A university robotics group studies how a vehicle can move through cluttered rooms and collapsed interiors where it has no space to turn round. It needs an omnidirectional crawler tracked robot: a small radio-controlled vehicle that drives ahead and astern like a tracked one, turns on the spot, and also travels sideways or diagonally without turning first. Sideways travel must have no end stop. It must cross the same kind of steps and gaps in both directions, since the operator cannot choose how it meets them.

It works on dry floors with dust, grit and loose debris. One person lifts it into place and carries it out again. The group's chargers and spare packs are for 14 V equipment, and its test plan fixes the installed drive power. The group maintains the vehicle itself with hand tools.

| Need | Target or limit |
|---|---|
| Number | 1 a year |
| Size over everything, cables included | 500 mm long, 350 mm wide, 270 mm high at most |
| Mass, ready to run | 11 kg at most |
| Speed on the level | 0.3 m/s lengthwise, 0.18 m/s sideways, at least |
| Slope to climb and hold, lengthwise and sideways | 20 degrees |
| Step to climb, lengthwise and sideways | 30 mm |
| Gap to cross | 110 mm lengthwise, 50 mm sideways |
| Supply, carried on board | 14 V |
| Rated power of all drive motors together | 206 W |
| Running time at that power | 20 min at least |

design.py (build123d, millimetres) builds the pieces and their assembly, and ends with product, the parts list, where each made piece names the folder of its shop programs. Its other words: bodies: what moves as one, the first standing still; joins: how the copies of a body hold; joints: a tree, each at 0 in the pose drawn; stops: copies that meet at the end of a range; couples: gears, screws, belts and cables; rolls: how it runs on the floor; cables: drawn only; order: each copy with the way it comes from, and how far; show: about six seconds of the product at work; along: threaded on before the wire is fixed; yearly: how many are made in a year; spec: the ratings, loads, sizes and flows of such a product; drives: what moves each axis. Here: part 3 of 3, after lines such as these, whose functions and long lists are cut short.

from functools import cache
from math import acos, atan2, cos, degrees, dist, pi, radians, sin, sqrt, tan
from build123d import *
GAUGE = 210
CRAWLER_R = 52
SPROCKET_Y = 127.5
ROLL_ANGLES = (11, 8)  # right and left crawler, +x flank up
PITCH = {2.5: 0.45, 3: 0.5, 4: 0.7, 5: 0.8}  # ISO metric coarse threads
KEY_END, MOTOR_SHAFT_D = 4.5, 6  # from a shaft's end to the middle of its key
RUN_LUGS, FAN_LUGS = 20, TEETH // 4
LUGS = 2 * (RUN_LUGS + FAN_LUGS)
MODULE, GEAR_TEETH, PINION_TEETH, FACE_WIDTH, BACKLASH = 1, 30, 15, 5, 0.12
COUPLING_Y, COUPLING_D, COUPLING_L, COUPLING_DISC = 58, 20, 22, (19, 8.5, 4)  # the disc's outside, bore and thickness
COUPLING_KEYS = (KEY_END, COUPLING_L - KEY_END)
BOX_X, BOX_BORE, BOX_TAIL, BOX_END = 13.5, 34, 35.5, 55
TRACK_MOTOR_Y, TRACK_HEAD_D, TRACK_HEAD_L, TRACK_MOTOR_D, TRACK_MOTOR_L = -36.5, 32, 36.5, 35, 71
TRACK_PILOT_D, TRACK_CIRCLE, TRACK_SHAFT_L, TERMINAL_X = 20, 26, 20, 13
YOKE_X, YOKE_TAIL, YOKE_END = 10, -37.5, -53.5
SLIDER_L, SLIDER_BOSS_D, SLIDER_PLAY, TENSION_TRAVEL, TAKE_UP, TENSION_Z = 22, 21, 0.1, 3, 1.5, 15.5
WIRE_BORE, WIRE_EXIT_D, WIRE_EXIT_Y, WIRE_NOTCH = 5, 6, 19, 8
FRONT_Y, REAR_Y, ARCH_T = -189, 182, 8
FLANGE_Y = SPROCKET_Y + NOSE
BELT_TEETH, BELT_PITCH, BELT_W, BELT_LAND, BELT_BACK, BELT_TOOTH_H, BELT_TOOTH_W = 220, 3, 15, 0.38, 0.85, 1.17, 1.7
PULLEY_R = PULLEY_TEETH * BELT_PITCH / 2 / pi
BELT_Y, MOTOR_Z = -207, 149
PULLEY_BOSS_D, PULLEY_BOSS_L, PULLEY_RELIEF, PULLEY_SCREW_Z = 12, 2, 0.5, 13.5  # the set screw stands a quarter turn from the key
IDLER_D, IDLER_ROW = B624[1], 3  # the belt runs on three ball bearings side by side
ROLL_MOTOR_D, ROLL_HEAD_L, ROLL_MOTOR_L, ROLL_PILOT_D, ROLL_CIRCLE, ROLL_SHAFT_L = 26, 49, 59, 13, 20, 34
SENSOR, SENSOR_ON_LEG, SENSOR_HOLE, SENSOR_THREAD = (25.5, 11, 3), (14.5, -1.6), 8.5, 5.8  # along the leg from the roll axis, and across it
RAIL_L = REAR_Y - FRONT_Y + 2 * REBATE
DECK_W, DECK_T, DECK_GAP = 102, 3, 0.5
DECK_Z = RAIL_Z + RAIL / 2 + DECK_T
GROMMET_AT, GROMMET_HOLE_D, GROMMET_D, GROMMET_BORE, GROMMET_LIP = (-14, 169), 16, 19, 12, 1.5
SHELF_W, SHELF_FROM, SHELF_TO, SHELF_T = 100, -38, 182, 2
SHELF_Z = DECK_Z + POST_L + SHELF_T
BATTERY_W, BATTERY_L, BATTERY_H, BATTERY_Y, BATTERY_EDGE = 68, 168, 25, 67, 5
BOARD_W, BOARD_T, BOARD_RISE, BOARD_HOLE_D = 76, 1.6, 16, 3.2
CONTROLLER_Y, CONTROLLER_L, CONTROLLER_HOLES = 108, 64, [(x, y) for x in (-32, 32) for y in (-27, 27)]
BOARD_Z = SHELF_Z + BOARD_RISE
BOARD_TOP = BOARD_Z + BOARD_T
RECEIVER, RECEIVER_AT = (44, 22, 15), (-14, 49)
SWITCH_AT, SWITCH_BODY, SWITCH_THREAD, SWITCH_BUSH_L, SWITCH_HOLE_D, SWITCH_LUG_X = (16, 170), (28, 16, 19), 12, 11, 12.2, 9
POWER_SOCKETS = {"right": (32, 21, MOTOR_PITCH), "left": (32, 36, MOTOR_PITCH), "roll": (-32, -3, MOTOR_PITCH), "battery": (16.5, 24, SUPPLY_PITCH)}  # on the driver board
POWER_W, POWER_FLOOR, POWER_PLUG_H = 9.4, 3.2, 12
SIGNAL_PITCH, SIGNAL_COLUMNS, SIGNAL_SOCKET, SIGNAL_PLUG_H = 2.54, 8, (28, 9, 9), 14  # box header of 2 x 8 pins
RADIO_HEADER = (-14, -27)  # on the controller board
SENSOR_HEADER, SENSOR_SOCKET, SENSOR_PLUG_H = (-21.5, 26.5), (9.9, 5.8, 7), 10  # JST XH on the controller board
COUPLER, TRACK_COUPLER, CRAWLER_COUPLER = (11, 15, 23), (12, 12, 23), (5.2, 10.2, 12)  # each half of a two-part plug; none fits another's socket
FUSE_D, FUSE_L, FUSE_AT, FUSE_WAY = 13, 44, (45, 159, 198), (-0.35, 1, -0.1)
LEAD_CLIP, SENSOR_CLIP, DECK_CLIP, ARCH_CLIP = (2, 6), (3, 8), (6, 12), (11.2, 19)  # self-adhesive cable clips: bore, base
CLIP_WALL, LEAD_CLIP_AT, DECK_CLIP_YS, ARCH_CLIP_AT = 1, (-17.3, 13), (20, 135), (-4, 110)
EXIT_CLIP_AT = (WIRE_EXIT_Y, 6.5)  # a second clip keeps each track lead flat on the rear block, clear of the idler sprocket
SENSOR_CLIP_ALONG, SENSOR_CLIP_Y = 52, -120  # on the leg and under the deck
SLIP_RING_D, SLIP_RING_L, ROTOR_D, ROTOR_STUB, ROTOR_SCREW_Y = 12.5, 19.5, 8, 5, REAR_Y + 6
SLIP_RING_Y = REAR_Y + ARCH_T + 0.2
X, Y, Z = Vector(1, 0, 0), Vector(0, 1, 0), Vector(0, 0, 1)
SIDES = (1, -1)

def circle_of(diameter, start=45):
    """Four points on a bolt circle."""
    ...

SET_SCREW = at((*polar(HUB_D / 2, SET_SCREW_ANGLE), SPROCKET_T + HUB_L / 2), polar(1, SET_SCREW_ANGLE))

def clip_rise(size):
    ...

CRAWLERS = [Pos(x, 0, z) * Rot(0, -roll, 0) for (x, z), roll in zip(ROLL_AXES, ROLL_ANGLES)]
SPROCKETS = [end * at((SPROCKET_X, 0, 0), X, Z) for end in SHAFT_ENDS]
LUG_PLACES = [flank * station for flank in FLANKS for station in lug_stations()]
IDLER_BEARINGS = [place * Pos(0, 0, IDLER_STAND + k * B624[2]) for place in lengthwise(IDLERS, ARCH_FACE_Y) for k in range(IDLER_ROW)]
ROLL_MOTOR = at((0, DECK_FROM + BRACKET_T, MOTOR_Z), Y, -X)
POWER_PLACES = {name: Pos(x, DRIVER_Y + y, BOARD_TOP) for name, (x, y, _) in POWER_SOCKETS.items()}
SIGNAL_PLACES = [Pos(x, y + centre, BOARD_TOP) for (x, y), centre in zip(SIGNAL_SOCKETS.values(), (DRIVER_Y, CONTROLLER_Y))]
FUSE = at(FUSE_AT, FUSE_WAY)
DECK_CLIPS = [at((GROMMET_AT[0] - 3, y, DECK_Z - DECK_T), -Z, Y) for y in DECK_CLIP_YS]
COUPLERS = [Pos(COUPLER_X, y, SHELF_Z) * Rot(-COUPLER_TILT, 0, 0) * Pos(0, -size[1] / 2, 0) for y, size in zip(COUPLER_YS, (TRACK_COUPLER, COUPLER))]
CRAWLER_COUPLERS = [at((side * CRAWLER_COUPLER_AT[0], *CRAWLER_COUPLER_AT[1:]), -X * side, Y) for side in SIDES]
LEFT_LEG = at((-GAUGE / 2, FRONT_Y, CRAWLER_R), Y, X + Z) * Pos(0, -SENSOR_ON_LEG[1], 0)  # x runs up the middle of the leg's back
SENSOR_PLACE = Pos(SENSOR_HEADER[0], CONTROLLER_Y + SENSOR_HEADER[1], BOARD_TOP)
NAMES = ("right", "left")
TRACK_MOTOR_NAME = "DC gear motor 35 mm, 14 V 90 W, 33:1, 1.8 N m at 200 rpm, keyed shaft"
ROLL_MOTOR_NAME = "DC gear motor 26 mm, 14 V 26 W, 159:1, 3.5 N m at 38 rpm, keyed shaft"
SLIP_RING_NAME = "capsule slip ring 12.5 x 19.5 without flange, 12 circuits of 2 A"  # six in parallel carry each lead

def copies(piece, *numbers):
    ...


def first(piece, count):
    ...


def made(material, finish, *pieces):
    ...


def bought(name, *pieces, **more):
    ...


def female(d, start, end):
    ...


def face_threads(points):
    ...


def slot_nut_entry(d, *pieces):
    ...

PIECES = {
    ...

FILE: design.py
    **made("PC", "clear", "Belt cover"),
    **made("acetal (POM)", "#e8e2c4 plastic", "Motor rest"),
    **made("foam", "black foam", "Battery pad", "Battery cradle", "Top pad"),
    **made("FR4", "#8a5a22 plastic", "Driver board", "Controller board"),
    **bought(TRACK_MOTOR_NAME, "Track motor", material="steel", finish="black paint", grams=495, threads=face_threads(circle_of(TRACK_CIRCLE, 0))),
    **bought(TRACK_MOTOR_NAME, "Track motor shaft", material="steel", finish="steel", grams=7),
    **bought(ROLL_MOTOR_NAME, "Roll gearhead", material="steel", finish="stainless steel", grams=130, threads=face_threads(circle_of(ROLL_CIRCLE))),
    **bought(ROLL_MOTOR_NAME, "Roll motor", material="steel", finish="black paint", grams=156),
    **bought(ROLL_MOTOR_NAME, "Roll motor shaft", material="steel", finish="steel", grams=8),
    # The bevel pair is ordered with its bores, backs, pin hole and slots finished as drawn
    **bought("bevel gear module 1, 30 teeth, hardened, bore 8, without hub", "Bevel gear", material="steel", finish="steel"),
    **bought("bevel gear module 1, 15 teeth, hardened, bore 6", "Bevel pinion", material="steel", finish="steel"),
    **bought("Oldham coupling 20 x 22, steel hubs and bronze disc, 7 N m, bores 6 with keyways", "Coupling", material="steel", finish="blackened steel", grams=45,
             threads=[female(4, (COUPLING_D / 2, 0, z), (MOTOR_SHAFT_D / 2, 0, z)) for z in COUPLING_KEYS]),
    # The chain is ordered with its attachments' holes countersunk, and the motor's pulley with its bearing seat
    **bought("roller chain ANSI 25, 112 links, K-1 attachment on each inner link, with connecting link and spring clip", "Chain", material="steel", finish="blackened steel", grams=125),
    **bought("timing belt 660-3GT-15, 3 mm pitch, 15 mm wide", "Timing belt", material="rubber", finish="black rubber"),
    **bought("timing pulley 3GT, 24 teeth, for a 15 mm belt, bore 8 with keyway", "Crawler pulley", material="aluminium 7075-T6", finish="aluminium"),
    **bought("timing pulley 3GT, 24 teeth, for a 15 mm belt, bore 6 with keyway", "Motor pulley", material="aluminium 7075-T6", finish="aluminium", threads=[female(4, (0, PULLEY_R - BELT_LAND - BELT_TOOTH_H, PULLEY_SCREW_Z), (0, MOTOR_SHAFT_D / 2, PULLEY_SCREW_Z))]),
    **bought(SLIP_RING_NAME, "Slip ring", material="ABS", finish="black plastic", grams=5),
    **bought(SLIP_RING_NAME, "Slip ring rotor", material="ABS", finish="black plastic", grams=3),
    **bought("ring magnet 20 x 10 x 3, plastic-bonded neodymium, magnetised across its diameter", "Roll magnet", material="PA6", finish="black plastic", grams=4),
    **bought("flange-mount Hall sensor 5 V, analogue output, with cable", "Roll sensor", material="PA6", finish="black plastic", grams=2),
    **bought("lithium polymer battery pack 4S 14.8 V 6 Ah, 30 A, with built-in protection and balancing board and thermistor", "Battery", material="ABS", finish="black plastic", grams=590),
    **bought("radio control receiver 5 V, 4 channels, with fail-safe", "Receiver", material="ABS", finish="white plastic", grams=16),
    **bought("toggle switch 28 V 30 A", "Main switch", material="steel", finish="steel", grams=25, threads=[{"male": True, "d": SWITCH_THREAD, "pitch": 0.75, "from": [0, 0, -SHELF_T], "to": [0, 0, SWITCH_BUSH_L - SHELF_T]}]),
    **bought("panel nut M12 x 0.75", "Switch nut", material="brass", finish="nickel", threads=[{"male": False, "d": SWITCH_THREAD, "pitch": 0.75, "from": [0, 0, 0], "to": [0, 0, 3]}]),
    **bought("grommet for a 16 mm hole in 3 mm sheet", "Deck grommet", material="rubber", finish="black rubber"),
    **bought("split grommet for a 16 mm hole in 2 mm sheet", "Plate grommet", material="rubber", finish="black rubber"),
    **{piece: {"bought": f"self-adhesive cable clip for {size[0]:.0f} mm", "material": "PA6", "finish": "black plastic"} for piece, size in (("Lead clip", LEAD_CLIP), ("Sensor clip", SENSOR_CLIP), ("Deck clip", DECK_CLIP), ("Arch clip", ARCH_CLIP))},
    **bought("cable tie 2.5 x 100", "Motor tie", material="PA6", finish="black plastic"),
    **bought("in-line fuse holder with fuse 32 V 25 A", "Fuse holder", material="PA6", finish="black plastic", grams=8),
    **bought("two-pole power connector 3.96 mm, 10 A, header and latching plug", "Motor socket", "Motor plug", material="PA6", finish="white plastic", grams=1),
    **bought("two-pole power connector 5.7 mm, 23 A, header and latching plug", "Supply socket", "Supply plug", material="PA6", finish="white plastic", grams=2),
    **bought("box header 2 x 8, 2.54 mm, with keyed crimp plug", "Signal socket", "Signal plug", material="PA6", finish="black plastic", grams=2),
    **bought("three-pole connector 2.5 mm, header and keyed plug", "Sensor socket", "Sensor plug", material="PA6", finish="white plastic", grams=0.3),
    **bought("two-pole keyed in-line power connector 30 A, plug and socket", "Coupler socket", "Coupler plug", material="PA6", finish="white plastic", grams=4),
    **bought("four-pole keyed in-line power connector 13 A, plug and socket", "Track socket", "Track plug", material="PA6", finish="white plastic", grams=3),
    **bought("two-pole keyed in-line connector XT30, 15 A, plug and socket", "Crawler socket", "Crawler plug", material="PA6", finish="black plastic", grams=1),
    **bought("BEARING 688", "Shaft inner ring", "Shaft outer ring", "Roll inner ring", "Roll outer ring", "Pulley inner ring", "Pulley outer ring"),
    **bought("BEARING 626", "Pinion inner ring", "Pinion outer ring"),
    **bought("BEARING 624", "Idler inner ring", "Idler outer ring"),
    **bought("ORING 12x1.5", "Guard O-ring"),
    **bought("silicone sleeve, bore 4, wall 0.5", "Lead liner", material="silicone", finish="white plastic"),
    **bought("parallel key DIN 6885 A 2x2x8", "Sprocket key", "Pulley key", "Motor key", "Coupling key", material="steel", finish="steel"),
    **bought("round spacer 6 x 20, bore 4.2", "Cover spacer", material="brass", finish="nickel"),
    **bought("hexagon spacer M3 x 16, tapped through", "Board spacer", material="brass", finish="nickel", threads=[female(3, (0, 0, 0), (0, 0, BOARD_RISE))]),
    **slot_nut_entry(5, "Deck slot nut", "Corner slot nut"), **slot_nut_entry(4, "Slot nut"), **slot_nut_entry(3, "Small slot nut"),
    **bought("ISO7380 M3x8", "Board screw", "Sensor screw"),
    **bought("ISO7380 M3x10", "Gearhead screw", finish="zinc steel"),
    **bought("ISO10642 M2.5x4", "Lug screw"),
    **bought("ISO10642 M3x10", "Spacer screw", "Bearing cap screw"),
    **bought("ISO4762 M3x8", "Cleat screw", "Retainer screw"),
    **bought("ISO4762 M3x8", "Deck screw", finish="blackened steel"),
    **bought("ISO4762 M3x10", "Flange screw", "Frame screw", "Chain guide screw", "Rest screw", "Slip ring screw"),
    **bought("ISO4762 M3x10", "Foot screw", finish="blackened steel"),
    **bought("ISO4762 M3x12", "Track motor screw"),
    **bought("ISO4762 M3x20", "Lug guide screw"),
    **bought("ISO4762 M4x30", "Idler screw", finish="blackened steel"),
    **bought("ISO4762 M4x40", "Tension idler screw", finish="blackened steel"),
    **bought("ISO4762 M4x8", "Cleat bolt", finish="zinc steel"),
    **bought("ISO4762 M5x10", "Corner screw"),
    **bought("ISO4762 M4x12", "Block screw"),
    **bought("ISO4762 M4x20", "Tension screw"),
    **bought("ISO4017 M4x40", "Arch bolt", finish="zinc steel"),
    **bought("ISO4762 M5x10", "Deck bolt", finish="zinc steel"),
    **bought("ISO4762 M5x16", "Rail bolt"),
    **bought("ISO4026 M2.5x3", "Rotor set screw"),
    **bought("ISO4026 M3x4", "Collar set screw"),
    **bought("ISO4026 M4x4", "Pulley set screw"),
    **bought("ISO4026 M4x6", "Sprocket set screw", "Coupling set screw"),
    **bought("ROD M4x50", "Post stud"),
    **bought("ISO4032 M3", "Foot nut"),
    **bought("ISO4032 M4", "Cover nut", "Post nut", "Tension idler nut"),
    **bought("ISO7089 M4", "Cover washer", "Cleat washer", "Tension idler washer"),
    **bought("ISO7089 M5", "Corner washer", "Deck washer"),
    **bought("lock washer DIN 127 for M5", "Deck lock washer", material="steel", finish="zinc steel"),
    **bought("ISO2338 2.5x10", "Gear pin"),
    **bought("ISO2338 2.5x12", "Pinion pin"),
    **bought("ISO2338 3x10", "Flange dowel", "Block dowel"),
    **bought("ISO2338 3x16", "Hub pin"),
    **bought("ISO2338 5x45", "Guide pin"),
}

# Copies of a piece in one crawler, where there are several
EACH = {"Lead clip": 4, "Roll inner ring": 2, "Roll outer ring": 2, "Side plate": 2, "Cross rod": 6, "Flange screw": 8, "Flange dowel": 2, "Block dowel": 8, "Block screw": 8, "Frame screw": 16,
        "Chain guide": 2, "Chain guide screw": 16, "Lug guide": 2, "Guide post": 6, "Lug guide screw": 6, "Track motor screw": 4, "Coupling key": 2, "Coupling set screw": 2, "Pinion inner ring": 2,
        "Pinion outer ring": 2, "Retainer screw": 2, "Gear pin": 2, "Bearing cap": 2, "Bearing cap screw": 8, "Cross shaft": 2, "Shaft inner ring": 4, "Shaft outer ring": 4,
        "Sprocket spacer": 4, "Sprocket": 4, "Sprocket key": 4, "Sprocket set screw": 4, "Chain": 2, "Lug supporter": 2 * LUGS, "Lug tread": 2 * LUGS, "Lug screw": 4 * LUGS}


def step(names, way=None, travel=30):
    return {"put": names, "from": list(way), "travel": travel} if way else {"put": names}


def group(name, *steps):
    return {"group": name, "steps": list(steps)}


class Crawler:
    """The bodies, joints, couples, joins and order of assembly of the right (0) or left (1) crawler."""

    def __init__(self, index):
        self.index, self.name, self.place = index, NAMES[index], CRAWLERS[index]
        self.x, self.z = self.way(X), self.way(Z)

    def __call__(self, piece, *numbers):
        """This crawler's copies of a piece: all, or those numbered."""
        count = EACH.get(piece, 1)
        return copies(piece, *(self.index * count + n for n in numbers or range(1, count + 1)))

    def all(self, *pieces):
        return [name for piece in pieces for name in self(piece)]

    def point(self, *xyz):
        return list((self.place * Pos(*xyz)).position)

    def way(self, direction):
        return Vector(direction).rotate(Axis.Y, -ROLL_ANGLES[self.index])

    def axle(self, n):
        ends = [name for piece in ("Shaft inner ring", "Sprocket spacer", "Sprocket", "Sprocket key", "Sprocket set screw") for name in self(piece, 2 * n - 1, 2 * n)]
        return self("Cross shaft", n) + ends

    def bodies(self):
        frame = self.all("Gear box", "Rear block", "Side plate", "Cross rod", "Motor bulkhead", "Front roll shaft", "Rear roll shaft", "Flange screw", "Flange dowel", "Block dowel", "Block screw",
                         "Frame screw", "Chain guide", "Chain guide screw", "Lug guide", "Guide post", "Lug guide screw", "Track motor", "Track motor screw", "Pinion outer ring", "Bearing retainer",
                         "Retainer screw", "Bearing cap", "Bearing cap screw", "Guide pin", "Chain", "Lug supporter", "Lug tread", "Lug screw", "Crawler pulley", "Pulley key", "Pulley spacer",
                         "Shaft collar", "Collar set screw", "Roll inner ring", "Slip ring rotor", "Rotor set screw", "Lead liner", "Lead clip")
        return {f"{self.name} crawler": frame + self("Shaft outer ring", 1, 2) + ["Roll magnet-1"] * self.index,
                f"{self.name} pinion shaft": self.all("Pinion shaft", "Bevel pinion", "Pinion pin", "Pinion inner ring", "Coupling", "Coupling key", "Coupling set screw", "Track motor shaft"),
                f"{self.name} drive axle": self.axle(1) + self.all("Bevel gear", "Gear hub", "Gear pin", "Hub pin"),
                f"{self.name} slider": self("Tension slider") + self("Shaft outer ring", 3, 4),
                f"{self.name} tension screw": self("Tension screw"),
                f"{self.name} idler axle": self.axle(2)}

    def joints(self):
        n = self.name
        joint = lambda name, on, moves, point, axis, kind="hinge", **more: {"name": f"{n} {name}", "type": kind, "on": on, "moves": f"{n} {moves}", "at": self.point(*point), "axis": list(axis), **more}
        travel = [-TENSION_TRAVEL, TAKE_UP]  # from slack to where a worn chain is renewed; the taut chain is the stop
        return [joint("roll", "frame", "crawler", (0, 0, 0), Y),
                joint("track", f"{n} crawler", "drive axle", (0, -SPROCKET_Y, 0), self.x),
                joint("pinion", f"{n} crawler", "pinion shaft", (0, BOX_TAIL - SPROCKET_Y, 0), Y),
                joint("tensioner", f"{n} crawler", "tension screw", (0, FLANGE_Y, TENSION_Z), Y, range=[-360 * mm / PITCH[4] for mm in reversed(travel)]),
                joint("tension", f"{n} crawler", "slider", (0, SPROCKET_Y, 0), Y, "slide", range=travel),
                joint("idler", f"{n} slider", "idler axle", (0, SPROCKET_Y, 0), self.x)]

    def couples(self):
        n = self.name
        return [{"follows": f"{n} pinion", "drive": f"{n} track", "ratio": -GEAR_TEETH / PINION_TEETH, "between": self.all("Bevel pinion", "Bevel gear")},
                *[{"follows": f"{n} idler", "drive": f"{n} track", "between": self("Sprocket", k + 2, k), "belt": self("Chain", k)[0]} for k in (1, 2)],
                {"follows": f"{n} tension", "drive": f"{n} tensioner", "ratio": -PITCH[4] / 360, "between": self.all("Tension slider", "Tension screw")}]

    def joins(self):
        pairs = [*zip(self("Shaft outer ring"), self("Bearing cap") + 2 * self("Tension slider")),
                 *zip(self("Shaft inner ring"), self("Cross shaft", 1, 1, 2, 2)),
                 *zip(self("Pinion inner ring"), 2 * self("Pinion shaft")),
                 self("Roll outer ring", 1) + ["Front arch-1"], self("Roll inner ring", 2) + self("Rear roll shaft"),
                 self.all("Guard O-ring", "Slip ring"), self.all("Guard O-ring", "Slip ring guard"),
                 *zip(self("Flange dowel"), self.all("Gear box", "Rear block")),
                 *zip(self("Block dowel"), 2 * (2 * self("Gear box") + 2 * self("Rear block"))),
                 *zip(self.all("Gear pin", "Hub pin"), 3 * self("Gear hub")),
                 self.all("Pinion pin", "Pinion shaft"), self.all("Guide pin", "Rear block")]
        stuck = [self.all("Lead liner", "Rear roll shaft"), *zip(self("Lead clip"), 4 * self("Rear block"))]  # silicone and tape, which peel off
        return [[*pair, "press"] for pair in pairs] + [[*pair, "glue"] for pair in stuck] + [[*pair, "overmould"] for pair in zip(self("Lug tread"), self("Lug supporter"))]

    def bearing(self, kind, n):
        return self(f"{kind} inner ring", n) + self(f"{kind} outer ring", n)

    def sprocket_steps(self, axle):
        ends = list(zip((2 * axle - 1, 2 * axle), SIDES))
        steps = [step(self("Sprocket spacer", n), self.x * side) for n, side in ends] + [step(self("Sprocket key", 2 * axle - 1, 2 * axle), self.z, 5)]
        return steps + [s for n, side in ends for s in (step(self("Sprocket", n), self.x * side), step(self("Sprocket set screw", n), self.way(Plane(SPROCKETS[n - 1] * SET_SCREW).z_dir), 10))]

    def plate_steps(self, n):
        """Side plate n with its dowels and screws."""
        way, some = self.x * SIDES[n - 1], lambda piece, count: self(piece, *range(count * (n - 1) + 1, count * n + 1))
        return [step(some("Block dowel", 4), way), step(self("Side plate", n), way), step(some("Block screw", 4) + some("Frame screw", 8), way)]

    def guide_steps(self, n):
        way, some = self.x * SIDES[n - 1], lambda piece, count: self(piece, *range(count * (n - 1) + 1, count * n + 1))
        return [step(some("Chain guide screw", 8), way), step(some("Guide post", 3), way), step(self("Lug guide", n), way), step(some("Lug guide screw", 3), way)]

    def track_steps(self, n):
        """Half belt n: each tread comes on its supporter, and the lugs of a straight run go on together."""
        steps = [step(self("Chain", n))]
        runs = [range(start, start + RUN_LUGS + 1) for start in (0, LUGS // 2)]
        fans = [[k] for k in range(LUGS) if not any(k in run for run in runs)]
        for stations in runs + fans:
            lugs = [(n - 1) * LUGS + k + 1 for k in stations]
            out = self.way(Plane(LUG_PLACES[lugs[0] - 1]).z_dir)
            name = f"{self.name} lugs {lugs[0]}"
            steps += [group(name, step(self("Lug supporter", *lugs)), {"put": self("Lug tread", *lugs), "in_place": "poured"}), step([f"@{name}"], out, 50),
                      {"put": self("Lug screw", *(2 * lug - k for lug in lugs for k in (1, 0))), "path": [list(-out * 12), list(-self.x * SIDES[n - 1] * 40)]}]
        # The lugs are screwed to the open chain on the bench. It is wrapped over the guides and both sprockets, which hold its ends in their teeth,
        # and is closed on the rear one with the connecting link, through the slit and the gap between two fanned lugs; then it is tensioned.
        return [group(f"{self.name} half belt {n}", *steps), {"put": [f"@{self.name} half belt {n}"], "in_place": "wound"}]

    def order(self):
        n, x, z = self.name, self.x, self.z
        caps = [s for k, side in zip((1, 2), SIDES) for s in (
            group(f"{n} cap {k}", step(self("Bearing cap", k)), step(self.bearing("Shaft", k), -x * side)),
            step([f"@{n} cap {k}"], x * side), step(self("Bearing cap screw", *range(4 * k - 3, 4 * k + 1)), x * side))]
        head = group(f"{n} track drive", step(self("Gear box")),
                     group(f"{n} pinion set", step(self("Pinion shaft")), step(self.bearing("Pinion", 1), -Y), step(self("Bevel pinion"), -Y), step(self("Pinion pin"), z), step(self.bearing("Pinion", 2), Y)),
                     step([f"@{n} pinion set"], Y, 60), step(self("Bearing retainer"), Y), step(self("Retainer screw"), Y),
                     group(f"{n} gear set", step(self("Cross shaft", 1)), step(self("Gear hub"), -x, 45), step(self("Hub pin"), Y), step(self("Bevel gear"), x), step(self("Gear pin"), x)),
                     step([f"@{n} gear set"], x, 60), *caps,
                     step(self("Flange dowel", 1), -Y), step(self("Front roll shaft"), -Y), step(self("Flange screw", 1, 2, 3, 4), -Y), *self.sprocket_steps(1),
                     step(self("Coupling key", 1), z, 5), step(self("Coupling"), Y), step(self("Coupling set screw", 1), z),
                     group(f"{n} motor", step(self.all("Track motor", "Track motor shaft")), step(self("Motor bulkhead"), -Y), step(self("Track motor screw"), -Y), step(self("Coupling key", 2), z, 5)),
                     step([f"@{n} motor"], Y), step(self("Coupling set screw", 2), z))
        tail = group(f"{n} idler unit", step(self("Rear block")),
                     # One bearing is pressed on the bare shaft, to a depth stop. Both go into the slider under a sleeve that bears on both rings, while an anvil backs both rings of the other
                     group(f"{n} slider set", step(self("Tension slider")), step(self.bearing("Shaft", 4), -x),
                           group(f"{n} idler shaft", step(self("Cross shaft", 2)), step(self.bearing("Shaft", 3), x)), step([f"@{n} idler shaft"], x, 60)),
                     step([f"@{n} slider set"], x, 60), step(self.all("Guide pin", "Tension screw"), Y, 50),
                     step(self("Flange dowel", 2), Y), step(self("Rear roll shaft"), Y), step(self("Flange screw", 5, 6, 7, 8), Y), step(self("Lead liner"), Y, 45),
                     # The rotor's thin leads are drawn through the liner while the frame is open, and only then joined six and six and given their terminals
                     step(self.bearing("Roll", 2), Y), step(self.all("Slip ring", "Slip ring rotor"), Y), step(self("Rotor set screw"), z, 8),
                     step(self("Lead clip", 1, 3), x), step(self("Lead clip", 2, 4), -x), *self.sprocket_steps(2))
        return group(f"{n} crawler unit", head, step([f"@{n} track drive"]), step(self("Block dowel", 5, 6), -x), step(self("Side plate", 2), -x),
                     step(self("Block screw", 5, 6) + self("Frame screw", 9, 10), -x), tail, {"put": [f"@{n} idler unit"], "path": [list(Y * 3), list(x * 70)]}, step(self("Cross rod"), x, 50),
                     step(self("Block dowel", 7, 8) + self("Block screw", 7, 8) + self("Frame screw", *range(11, 17)), -x), *self.plate_steps(1),
                     step(self("Chain guide", 1), z), step(self("Chain guide", 2), -z), *self.guide_steps(1), *self.guide_steps(2), *self.track_steps(1), *self.track_steps(2))


UNITS = [Crawler(0), Crawler(1)]
RIGHT, LEFT = UNITS
IDLER_NUMBERS = range(1, len(IDLER_BEARINGS) + 1)
DRIVER_SOCKETS = first("Motor socket", 3) + ["Supply socket-1", "Signal socket-1"]
CONTROLLER_SOCKETS = ["Signal socket-2", "Sensor socket-1"]


def of_both(*pieces):
    return [name for unit in UNITS for name in unit.all(*pieces)]


def rail_steps(n):
    """Rail n with its slot nuts, corner bracket and cleat."""
    out = X * SIDES[n - 1]
    nuts = copies("Deck slot nut", *range(4 * n - 3, 4 * n + 1)) + copies("Slot nut", 2 * n - 1, 2 * n, 4 + n) + copies("Corner slot nut", n) + copies("Small slot nut", n)
    return [group(f"rail {n}", step(copies("Rail", n)), step(nuts, Y, RAIL_L), step(copies("Corner bracket", n), -out), step(copies("Corner washer", n), -out), step(copies("Corner screw", n), -out),
                  step([f"{NAMES[n - 1].title()} cleat-1"], out)), step([f"@rail {n}"], -Z)]


# Every screw in the crawlers and the roll drive is set with medium thread locker; the bevel pairs are greased and the chains oiled.
ORDER = [
    step(["Deck-1"]), step(["Deck grommet-1"], Z), step(first("Deck clip", 2) + ["Sensor clip-2"], -Z), *rail_steps(1), *rail_steps(2),
    step(first("Deck washer", 8), Z), step(first("Deck lock washer", 8), Z), step(first("Deck bolt", 8) + first("Deck screw", 2), Z),
    group("roll drive", step(["Roll gearhead-1", "Roll motor-1", "Roll motor shaft-1"]), step(["Motor bracket-1"], -Y, 60), step(first("Gearhead screw", 4), -Y),
          step(["Motor key-1"], Z, 5), group("motor pulley", step(["Motor pulley-1"]), step(["Pulley inner ring-1", "Pulley outer ring-1"], Y)), step(["@motor pulley"], -Y),
          step(["Pulley set screw-1"], -X), step(["Motor rest-1"], Y), step(["Motor tie-1"], Y)),
    step(["@roll drive"], Z), step(first("Foot screw", 4), Z), step(first("Foot nut", 4) + first("Rest screw", 2), -Z),
    step(["Rear arch-1"], Y, 50), step(first("Rail bolt", 2), Y), step(first("Cleat screw", 2), -Y, 10), *[step(copies(piece, n), X * side) for piece in ("Cleat washer", "Cleat bolt") for n, side in zip((1, 2), SIDES)],
    # Each slip ring passes through the rear arch with its leads and their socket
    *[s for unit in UNITS for s in (unit.order(), step([f"@{unit.name} crawler unit"], -Y, 440))], step(["Roll magnet-1"], -Y, 50),
    group("front arch", step(["Front arch-1"]), *[step(unit.bearing("Roll", 1), Y) for unit in UNITS], step(["Roll sensor-1", "Sensor clip-1"], Y), step(first("Sensor screw", 2), Y)),
    step(["@front arch"], -Y, 50), step(first("Arch bolt", 2), Y, 45), step(first("Cover spacer", 2), -Y),
    step(of_both("Pulley spacer"), -Y), *[step(unit("Pulley key"), unit.z, 5) for unit in UNITS], step(of_both("Crawler pulley"), -Y), step(of_both("Shaft collar"), -Y),
    *[step(unit("Collar set screw"), unit.z, 8) for unit in UNITS],
    {"put": ["Timing belt-1"], "in_place": "wound"},  # endless: it goes slack over the flanges before any idler stands; the tension idler is screwed on last, down in its slot
    step(first("Idler foot", 6), -Y), *[step(copies("Idler inner ring", n) + copies("Idler outer ring", n), -Y) for n in IDLER_NUMBERS], step(first("Idler sleeve", 6), -Y),
    step(first("Idler screw", 5) + ["Tension idler screw-1"], -Y, 45), step(["Tension idler washer-1"], Y, 12), step(["Tension idler nut-1"], Y, 12),
    step(["Belt cover-1"], -Y), step(first("Cover washer", 2), -Y), step(first("Cover nut", 2), -Y),
    step(of_both("Guard O-ring"), Y), step(of_both("Slip ring guard"), Y), step(first("Slip ring screw", 4) + ["Arch clip-1"], Y),
    step(["Battery pad-1"], Z), step(["Battery cradle-1"], Z), step(["Battery-1"], Z), step(first("Post stud", 4), Z, 55), step(first("Plate post", 4), Z, 50),
    group("electronics", step(["Board plate-1"]), step(first("Board spacer", 8), Z), step(first("Spacer screw", 8), -Z), step(["Top pad-1"], -Z),
          step(["Main switch-1"], -Z), step(["Switch nut-1"], Z),
          group("driver", step(["Driver board-1"]), step(DRIVER_SOCKETS, Z)), step(["@driver"], Z),
          group("controller", step(["Controller board-1"]), step(CONTROLLER_SOCKETS, Z)), step(["@controller"], Z),
          step(first("Board screw", 8), Z), step(["Receiver-1"], Z)),
    step(["@electronics"], Z, 60), step(first("Post nut", 4), Z), step(["Plate grommet-1"], Z, 8),  # once the leads are laid in through the plate's slot
    step(first("Motor plug", 3) + ["Supply plug-1", "Sensor plug-1"] + first("Signal plug", 2), Z),
    step(["Track socket-1", "Coupler socket-1"], Z), step(["Track plug-1", "Coupler plug-1"], Plane(COUPLERS[0]).z_dir), step(["Fuse holder-1"], Z),
    step(of_both("Crawler socket"), Y), *[step(unit("Crawler plug"), -X * side, 10) for unit, side in zip(UNITS, SIDES)],
]

# Supply and signals
#   14.8 V, 23 A at most: battery -> two-pole coupler, also for the charger -> fuse 25 A -> main switch, which cuts all drives -> driver board J1; wires of 2.5 mm2
#   5 V, 0.1 A: fuse 0.5 A -> signal wires -> regulator on the controller board -> microcontroller, receiver and roll sensor; the current limiters have a regulator of their own
#   Track motors, 6.4 A each and limited to 10 A: H-bridge -> shunt, fuse 10 A -> J2 (right), J3 (left) -> four-pole coupler -> wrapped cable -> crawler's plug -> slip ring, 12 A
#     -> hollow roll shaft -> push-on terminals; wires of 0.75 mm2
#   Roll motor, 1.9 A and limited to 2.5 A: H-bridge -> shunt, fuse 3 A -> J4 -> under the deck -> motor; wires of 0.75 mm2
#   Six gate signals, three motor currents, supply and ground: controller board -> sixteen coloured wires -> driver board. The controller cuts a motor
#     that stays at its limit for 2 s, and holds the mean square of each current to the rated one
#   Roll sensor: 5 V, ground and signal -> up the left leg and under the deck -> controller board J3. The signal changes sign as the seam passes the floor and the other run takes over:
#     there the controller reverses both track motors, and it never ends a roll within 15 degrees of the seam
#   Receiver: 5 V, ground and three channels -> controller board, which brakes all motors when the signal is lost. There are no holding brakes.
BATTERY_WIRE, MOTOR_WIRE, SIGNAL_WIRE, SENSOR_CABLE = 2.8, 1.7, 1.2, 2.6
POLES = {1: "red plastic", -1: "black plastic"}
COLOURS = ["#f08a1e", "#f2c81e", "#2e8b57", "#2f6fd0", "#d8321e", "#f08a1e", "#7a4a9a", "#9a9a9a"]


def cable(d, finish, *points, body="frame"):
    """A wire that runs smoothly through the points."""
    points = [Vector(p) for p in points]
    legs = [(b - a).normalized() for a, b in zip(points, points[1:])]
    ways = [legs[0], *((a + b).normalized() for a, b in zip(legs, legs[1:])), legs[-1]]
    return {"d": d, "finish": finish, "through": [[body, list(p), list(w)] for p, w in zip(points, ways)]}


def plug_end(name, pole):
    """The last two points of a wire that drops into a power plug."""
    return [(POWER_PLACES[name] * Pos(0, -pole * POWER_SOCKETS[name][2] / 2, POWER_FLOOR + POWER_PLUG_H + rise)).position for rise in (1, -2)]


def coupler_end(n, top, x, y):
    """The last two points of a wire that runs into the top or the bottom of a coupler."""
    return [(COUPLERS[n] * Pos(x, y, 2 * COUPLER[2] + out if top else -out)).position for out in (2, 0)]


def track_motor_lead(unit, pole):
    """From the motor, taut between two clips over the slider's boss, and through the hollow shaft to the slip ring's rotor."""
    start, exit_y, exit_z = TRACK_MOTOR_Y + TRACK_HEAD_L + TRACK_MOTOR_L + 4, SPROCKET_Y + WIRE_EXIT_Y, EXIT_CLIP_AT[1]
    flank, clip_y, clip_z = YOKE_X + clip_rise(LEAD_CLIP), SPROCKET_Y + LEAD_CLIP_AT[0], LEAD_CLIP_AT[1]
    way = [(TERMINAL_X, start, 0), (13, 82, 0), (flank, 92, 0), (flank, clip_y - 8, clip_z - 2), (flank, clip_y - 3, clip_z), (flank, clip_y + 3, clip_z), (flank, SPROCKET_Y, clip_z),
           (flank, exit_y - 7, clip_z), (flank, exit_y - 4, clip_z - 0.2), (flank, exit_y - 1.6, clip_z - 1.6), (flank, exit_y - 0.1, exit_z + 2), (flank, exit_y, exit_z), (flank - 0.1, exit_y, exit_z - 3),
           (YOKE_X, exit_y, 0.2), (6.5, exit_y - 0.7, -1.1), (2.5, exit_y, -0.7), (0.95, exit_y + 3.5, 0), (0.95, FLANGE_Y + 4, 0), (0.95, SLIP_RING_Y - ROTOR_STUB, 0)]
    return cable(MOTOR_WIRE, POLES[pole], *[unit.point(pole * x, y, z) for x, y, z in way], body=f"{unit.name} crawler")


WRAP_X, WRAP_Y, WRAP_Z = ARCH_CLIP_AT[0], REAR_Y + ARCH_T + clip_rise(ARCH_CLIP), ARCH_CLIP_AT[1]
WRAP = [(52, 207, 61), (36, 208, 69), (10, 203, 80), *((WRAP_X, WRAP_Y, WRAP_Z + up) for up in (-12, -5, 5, 12)), (WRAP_X, 200, 160)]
LEFT_SLEEVE = [(-52, 206, 55), (-30, 208, 55), (15, 208, 58)]


def crawler_coupler_end(unit, pole, top):
    """The last two points of a wire that runs into a crawler's plug or socket."""
    return [(CRAWLER_COUPLERS[unit.index] * Pos(0, -SIDES[unit.index] * 2.5 * pole, 2 * CRAWLER_COUPLER[2] + out if top else -out)).position for out in (1, 0)]


def slip_ring_lead(unit, pole):
    """From the stator, with slack that lets it float, to the crawler's socket."""
    side, back = SIDES[unit.index], SLIP_RING_Y + SLIP_RING_L
    loop = [(0, 0), (0, 2.5), (4, 8), (11, 7.5), (14.5, 1.5)]
    return cable(MOTOR_WIRE, POLES[pole], *[(side * (GAUGE / 2 - x), back + y, CRAWLER_R + x / 5 + pole * (1 + x / 10)) for x, y in loop], *crawler_coupler_end(unit, pole, False))


def crawler_cable(unit, pole):
    """From a crawler's plug through the wrap behind the rear arch to the four-pole coupler."""
    side = SIDES[unit.index]
    run = WRAP if side > 0 else [*LEFT_SLEEVE, (34, 208, 60), (34, 208, 69), *WRAP[2:]]
    way = [Vector(p) + Vector(pole * 0.9, side * 0.9, pole * 0.9) for p in [*run, (6, 192, 202), (28, 162, 217), (43, 139, 215)]]
    return cable(MOTOR_WIRE, POLES[pole], *crawler_coupler_end(unit, pole, True)[::-1], *way, *coupler_end(0, True, side * 2, pole * 2))


def bridge_lead(unit, pole):
    """From the coupler along the board plate and up round the driver board's edge."""
    lane = 2 * unit.index + (pole > 0)
    x, z, end = 29 + 2 * lane, SHELF_Z + 2 + 2 * lane, plug_end(unit.name, pole)
    y = end[0].Y
    return cable(MOTOR_WIRE, POLES[pole], *coupler_end(0, False, 2 * SIDES[unit.index], -1.5 + 2 * pole)[::-1], (43, 76, SHELF_Z + 3 + lane), (x, 45, z), (x - 4, 10, z), (x + 2, -6 - lane, z), (44 + lane, 8, z + 1),
                 (45, y - 14, BOARD_Z - 4), (44, y - 2, BOARD_TOP + 10), (39, y, BOARD_TOP + 21), *end)


UNDER_X, UNDER_Z = DECK_CLIPS[0].position.X, DECK_Z - DECK_T - clip_rise(DECK_CLIP)
UNDER_DECK = [(8, -57, DECK_Z + 5), (8, -55, DECK_Z - 2), (6, -44, UNDER_Z - 2), *((UNDER_X, y + along, UNDER_Z) for y in DECK_CLIP_YS for along in (-12, -4, 12))]


def roll_motor_lead(pole):
    """Down through the deck's window, back between the rails in a sleeve, and up through both grommets to the driver board."""
    tail, x, y, end = ROLL_MOTOR.position.Y + ROLL_HEAD_L + ROLL_MOTOR_L + 4, UNDER_X + pole, GROMMET_AT[1], plug_end("roll", pole)
    return cable(MOTOR_WIRE, POLES[pole], (8 * pole, tail, MOTOR_Z), (8 * pole, tail + 2, MOTOR_Z), (7 + pole, -60, 143), *[Vector(p) + (pole, 0, 0.8) for p in UNDER_DECK],
                 (x, y - 7, 118), (x, y, DECK_Z - 6), (x, y, DECK_Z + 4), (x, y, SHELF_Z - 6), (x, y, SHELF_Z + 3), (x, y - 9, SHELF_Z + 9), (x + 5, 90, SHELF_Z + 4), (x + 19, 10, SHELF_Z + 4),
                 (x + 21, -20, SHELF_Z + 5 + pole), (x + 3, -31, SHELF_Z + 6 + pole), (x - 17, -18, SHELF_Z + 5), (-44, end[0].Y - 16, BOARD_Z - 5), (-44, end[0].Y - 2, BOARD_TOP + 10),
                 (-39, end[0].Y, BOARD_TOP + 21), *end)


def sensor_cable():
    """Up the back of the left leg, under the rail and along the deck in the roll motor's sleeve, and through both grommets to the controller board."""
    rise, x, y = clip_rise(SENSOR_CLIP), UNDER_X, GROMMET_AT[1] + 2.5
    start, plug = SENSOR_ON_LEG[0] + SENSOR[1] / 2, SENSOR_PLACE.position + Z * SENSOR_PLUG_H
    leg = [(LEFT_LEG * Pos(along, 0, up)).position for along, up in ((start, SENSOR[2] / 2), (start + 4, SENSOR[2] / 2), *((SENSOR_CLIP_ALONG + along, rise) for along in (-6, 2, 7)))]
    deck = [(x, SENSOR_CLIP_Y + along, DECK_Z - DECK_T - rise) for along in (-8, -3, 3, 8)]
    return cable(SENSOR_CABLE, "black plastic", *leg, (-52, -176, 98), (-30, -158, 101), (x - 1, -143, 116), *deck, (x + 10, -62, UNDER_Z - 3), *[Vector(p) - Z * 1.3 for p in UNDER_DECK[2:]],
                 (x, y - 9, 115), (x, y, DECK_Z - 7), (x, y, DECK_Z + 4), (x, y, SHELF_Z - 6), (x, y, SHELF_Z + 5), (x - 2, y - 8, BOARD_TOP + 10), plug + (0, 18, 13), plug + (0, 6, 12), plug + Z * 3, plug)


def battery_lead(pole):
    back, x, y = BATTERY_Y + BATTERY_L / 2, GROMMET_AT[0] + 2, GROMMET_AT[1] + 1.5 * pole
    return cable(BATTERY_WIRE, POLES[pole], (x, back, 149 - 1.5 * pole), (x, back + 7, 149 - 1.5 * pole), (x, y, SHELF_Z - 8), (x, y, SHELF_Z + 3), (x + 4, y - 7, SHELF_Z + 11), (14, 150 + 2 * pole, SHELF_Z + 9),
                 (24, 118 - 2 * pole, SHELF_Z + 4), (32, 104 - 3 * pole, SHELF_Z + 3), *coupler_end(1, False, 2 * pole, -2))

def supply_leads():
    """Plus through fuse and switch, and minus straight to the driver board."""
    fuse = lambda along: (FUSE * Pos(0, 0, along)).position
    lug = lambda side: [(SWITCH_AT[0] + side * SWITCH_LUG_X, SWITCH_AT[1] + y, SHELF_Z - SHELF_T - SWITCH_BODY[2] - 5) for y in (3, 10)]
    over = lambda pole: [(24, 112 + 3 * pole, 206), (18 + 2 * pole, 78, 205), (16, 58 - 2 * pole, 210), *plug_end("battery", pole)]
    return [cable(BATTERY_WIRE, POLES[1], *coupler_end(1, True, 2, 0)[::-1], (51, 161, 213), (60, 157, 210), (62, 148, 202), (55, 148, 194), (47.5, 154.5, 195.5), fuse(-1), fuse(0)),
            cable(BATTERY_WIRE, POLES[1], fuse(FUSE_L), fuse(FUSE_L + 2), (27, 208, 183), (25, 194, 150), *lug(1)[::-1]),
            cable(BATTERY_WIRE, POLES[1], *lug(-1), (7, 189, 152), (7, 188, 176), (7, 174, 198), (18, 145, 206), *over(1)),
            cable(BATTERY_WIRE, POLES[-1], *coupler_end(1, True, -2, 0)[::-1], (38, 160, 213), (29, 150, 214), (25, 132, 209), *over(-1))]


def signal_wire(k):
    """The first row of wires arches from board to board; the second is longer, and lies in loops above it."""
    row, column = divmod(k, SIGNAL_COLUMNS)
    x, top = (column - (SIGNAL_COLUMNS - 1) / 2) * SIGNAL_PITCH, BOARD_TOP + SIGNAL_PLUG_H
    start, end = (place.position.Y + (row - 0.5) * SIGNAL_PITCH for place in SIGNAL_PLACES)
    wave, sway = sin(2.4 * column), cos(1.7 * column)
    if row:
        way = [(x, start + 14, top + 13), (x + 6, 112, 214 + wave), (x + 12 + 4 * sway, 132 + 6 * wave, 222 + 2 * sway), (x + 4, 116 + 6 * sway, 233 + 4 * wave), (x - 8, 92, 228 + 4 * wave),
               (x - 16 + 4 * wave, 76 + 6 * sway, 221 + 2 * wave), (x - 12, 88, 213 + sway), (x - 3, end - 14, top + 13)]
    else:
        way = [(x - 2, start + 12, top + 11 + wave), (x - 3, (start + end) / 2, top + 13 + 2 * sway), (x - 1, end - 12, top + 10 + wave)]
    return cable(SIGNAL_WIRE, f"{COLOURS[(column + 3 * row) % SIGNAL_COLUMNS]} plastic", (x, start, top), (x, start, top + 2), *way, (x, end, top + 2), (x, end, top))


def receiver_wire(k):
    x, back, y = RADIO_HEADER[0] + (k - 2) * SIGNAL_PITCH, RECEIVER_AT[1] + RECEIVER[1] / 2, CONTROLLER_Y + RADIO_HEADER[1]
    return cable(SIGNAL_WIRE, f"{COLOURS[4 - k]} plastic", (x - 12, back, BOARD_TOP + 12), (x - 12, back + 2, BOARD_TOP + 12), (x - 8, back + 12, BOARD_TOP + 18), (x - 1, y - 2, BOARD_TOP + 16), (x, y, BOARD_TOP + 10), (x, y, BOARD_TOP + 8))


CABLES = [
    *[lead(unit, pole) for lead in (track_motor_lead, slip_ring_lead, crawler_cable, bridge_lead) for unit in UNITS for pole in POLES],
    *[lead(pole) for lead in (roll_motor_lead, battery_lead) for pole in POLES],
    *supply_leads(),
    sensor_cable(),
    *[signal_wire(k) for k in range(2 * SIGNAL_COLUMNS)],
    *[receiver_wire(k) for k in range(5)],
    cable(11, "black plastic", *WRAP),  # spiral wrap
    cable(5.5, "black plastic", *LEFT_SLEEVE),  # sleeve
    cable(5.6, "black plastic", *UNDER_DECK[2:]),  # sleeve
    cable(0.8, "light grey plastic", (-36, 44, 192), (-39, 44, 192), (-45, 42, 200), (-46, 42, 218), (-42, 52, 228), (-22, 100, 228)),  # aerial
    cable(2.5, "black plastic", (-9, 38, 188), (-10, 36.5, 188.5), (-15, 35.5, 193), (-25, 35.5, 201)),  # second aerial, in its sleeve
]

product = {
    "name": "Omnidirectional crawler tracked robot",
    "yearly": 1,
    "pieces": PIECES,
    "bodies": {
        "frame": ["Deck-1"],
        "roll motor shaft": ["Roll motor shaft-1", "Motor key-1", "Motor pulley-1", "Pulley outer ring-1", "Pulley set screw-1"],
        **{f"belt idler {n}": copies("Idler outer ring", n) for n in IDLER_NUMBERS},
        **RIGHT.bodies(), **LEFT.bodies(),
    },
    "joins": [
        *RIGHT.joins(), *LEFT.joins(),
        ["Pulley outer ring-1", "Motor pulley-1", "press"], ["Roll magnet-1", *LEFT("Front roll shaft"), "glue"], ["Motor tie-1", "Roll motor-1", "tie"],
        ["Battery pad-1", "Deck-1", "glue"], ["Battery cradle-1", "Battery pad-1", "glue"], ["Top pad-1", "Board plate-1", "glue"],
        ["Receiver-1", "Driver board-1", "glue"], ["Sensor clip-1", "Front arch-1", "glue"], ["Arch clip-1", "Rear arch-1", "glue"],  # double-sided tape
        *[[clip, "Deck-1", "glue"] for clip in ("Deck clip-1", "Deck clip-2", "Sensor clip-2")],
        *[[socket, "Driver board-1", "solder"] for socket in DRIVER_SOCKETS], *[[socket, "Controller board-1", "solder"] for socket in CONTROLLER_SOCKETS],
    ],
    "joints": [
        *RIGHT.joints(), *LEFT.joints(),
        {"name": "roll motor", "type": "hinge", "on": "frame", "moves": "roll motor shaft", "at": [0, FRONT_Y, MOTOR_Z], "axis": [0, 1, 0]},
        *[{"name": f"belt idler {n}", "type": "hinge", "on": "frame", "moves": f"belt idler {n}", "at": list(place.position), "axis": [0, 1, 0]} for n, place in zip(IDLER_NUMBERS, IDLER_BEARINGS)],
    ],
    "couples": [
        *RIGHT.couples(), *LEFT.couples(),
        {"follows": "left roll", "drive": "right roll", "between": ["Crawler pulley-2", "Crawler pulley-1"], "belt": "Timing belt-1"},
        {"follows": "roll motor", "drive": "right roll", "between": ["Motor pulley-1", "Crawler pulley-1"], "belt": "Timing belt-1"},
        *[{"follows": f"belt idler {n}", "drive": "right roll", "between": [f"Idler outer ring-{n}", "Crawler pulley-1"], "belt": "Timing belt-1", "crossed": (n - 1) // IDLER_ROW % 3 != 1} for n in IDLER_NUMBERS],
    ],
    "stops": [{"joint": f"{unit.name} tension", "at": -TENSION_TRAVEL, "between": unit.all("Tension slider", "Rear block")} for unit in UNITS],
    "drives": [  # 5% is lost in the belt and in the bevel pair; the roll motor turns both crawlers
        {"joint": "right roll", "by": ["Roll gearhead-1", "Roll motor shaft-1"], "rated": 3.3, "peak": 4.3, "speed": 228},
        *[{"joint": f"{unit.name} track", "by": unit.all("Track motor", "Track motor shaft"), "rated": 3.4, "peak": 5.3, "speed": 600} for unit in UNITS],
    ],
    "rolls": {"along": [1, 0, 0], "wheels": [[f"{unit.name} roll", *unit("Lug tread")] for unit in UNITS], "driven_by": "right roll"},
    "cables": CABLES,
    "order": ORDER,
    "show": [
        {"move": {"right roll": 360}, "seconds": 2},
        {"move": {"right track": 540, "left track": 540}, "seconds": 1, "steady": True},
        {"move": {"right roll": 280, "right track": 780, "left track": 780}, "seconds": 0.45, "steady": True},
        {"move": {"right roll": 100, "right track": 240, "left track": 240}, "seconds": 1, "steady": True},
        {"move": {"right roll": 0, "right track": 540, "left track": 540}, "seconds": 0.55, "steady": True},
        {"move": {"right track": 1080, "left track": 0}, "seconds": 1, "steady": True},
    ],
    "spec": {"size": [314, 420, None], "grams": 8590, "volts": 14, "watts": 206},
}
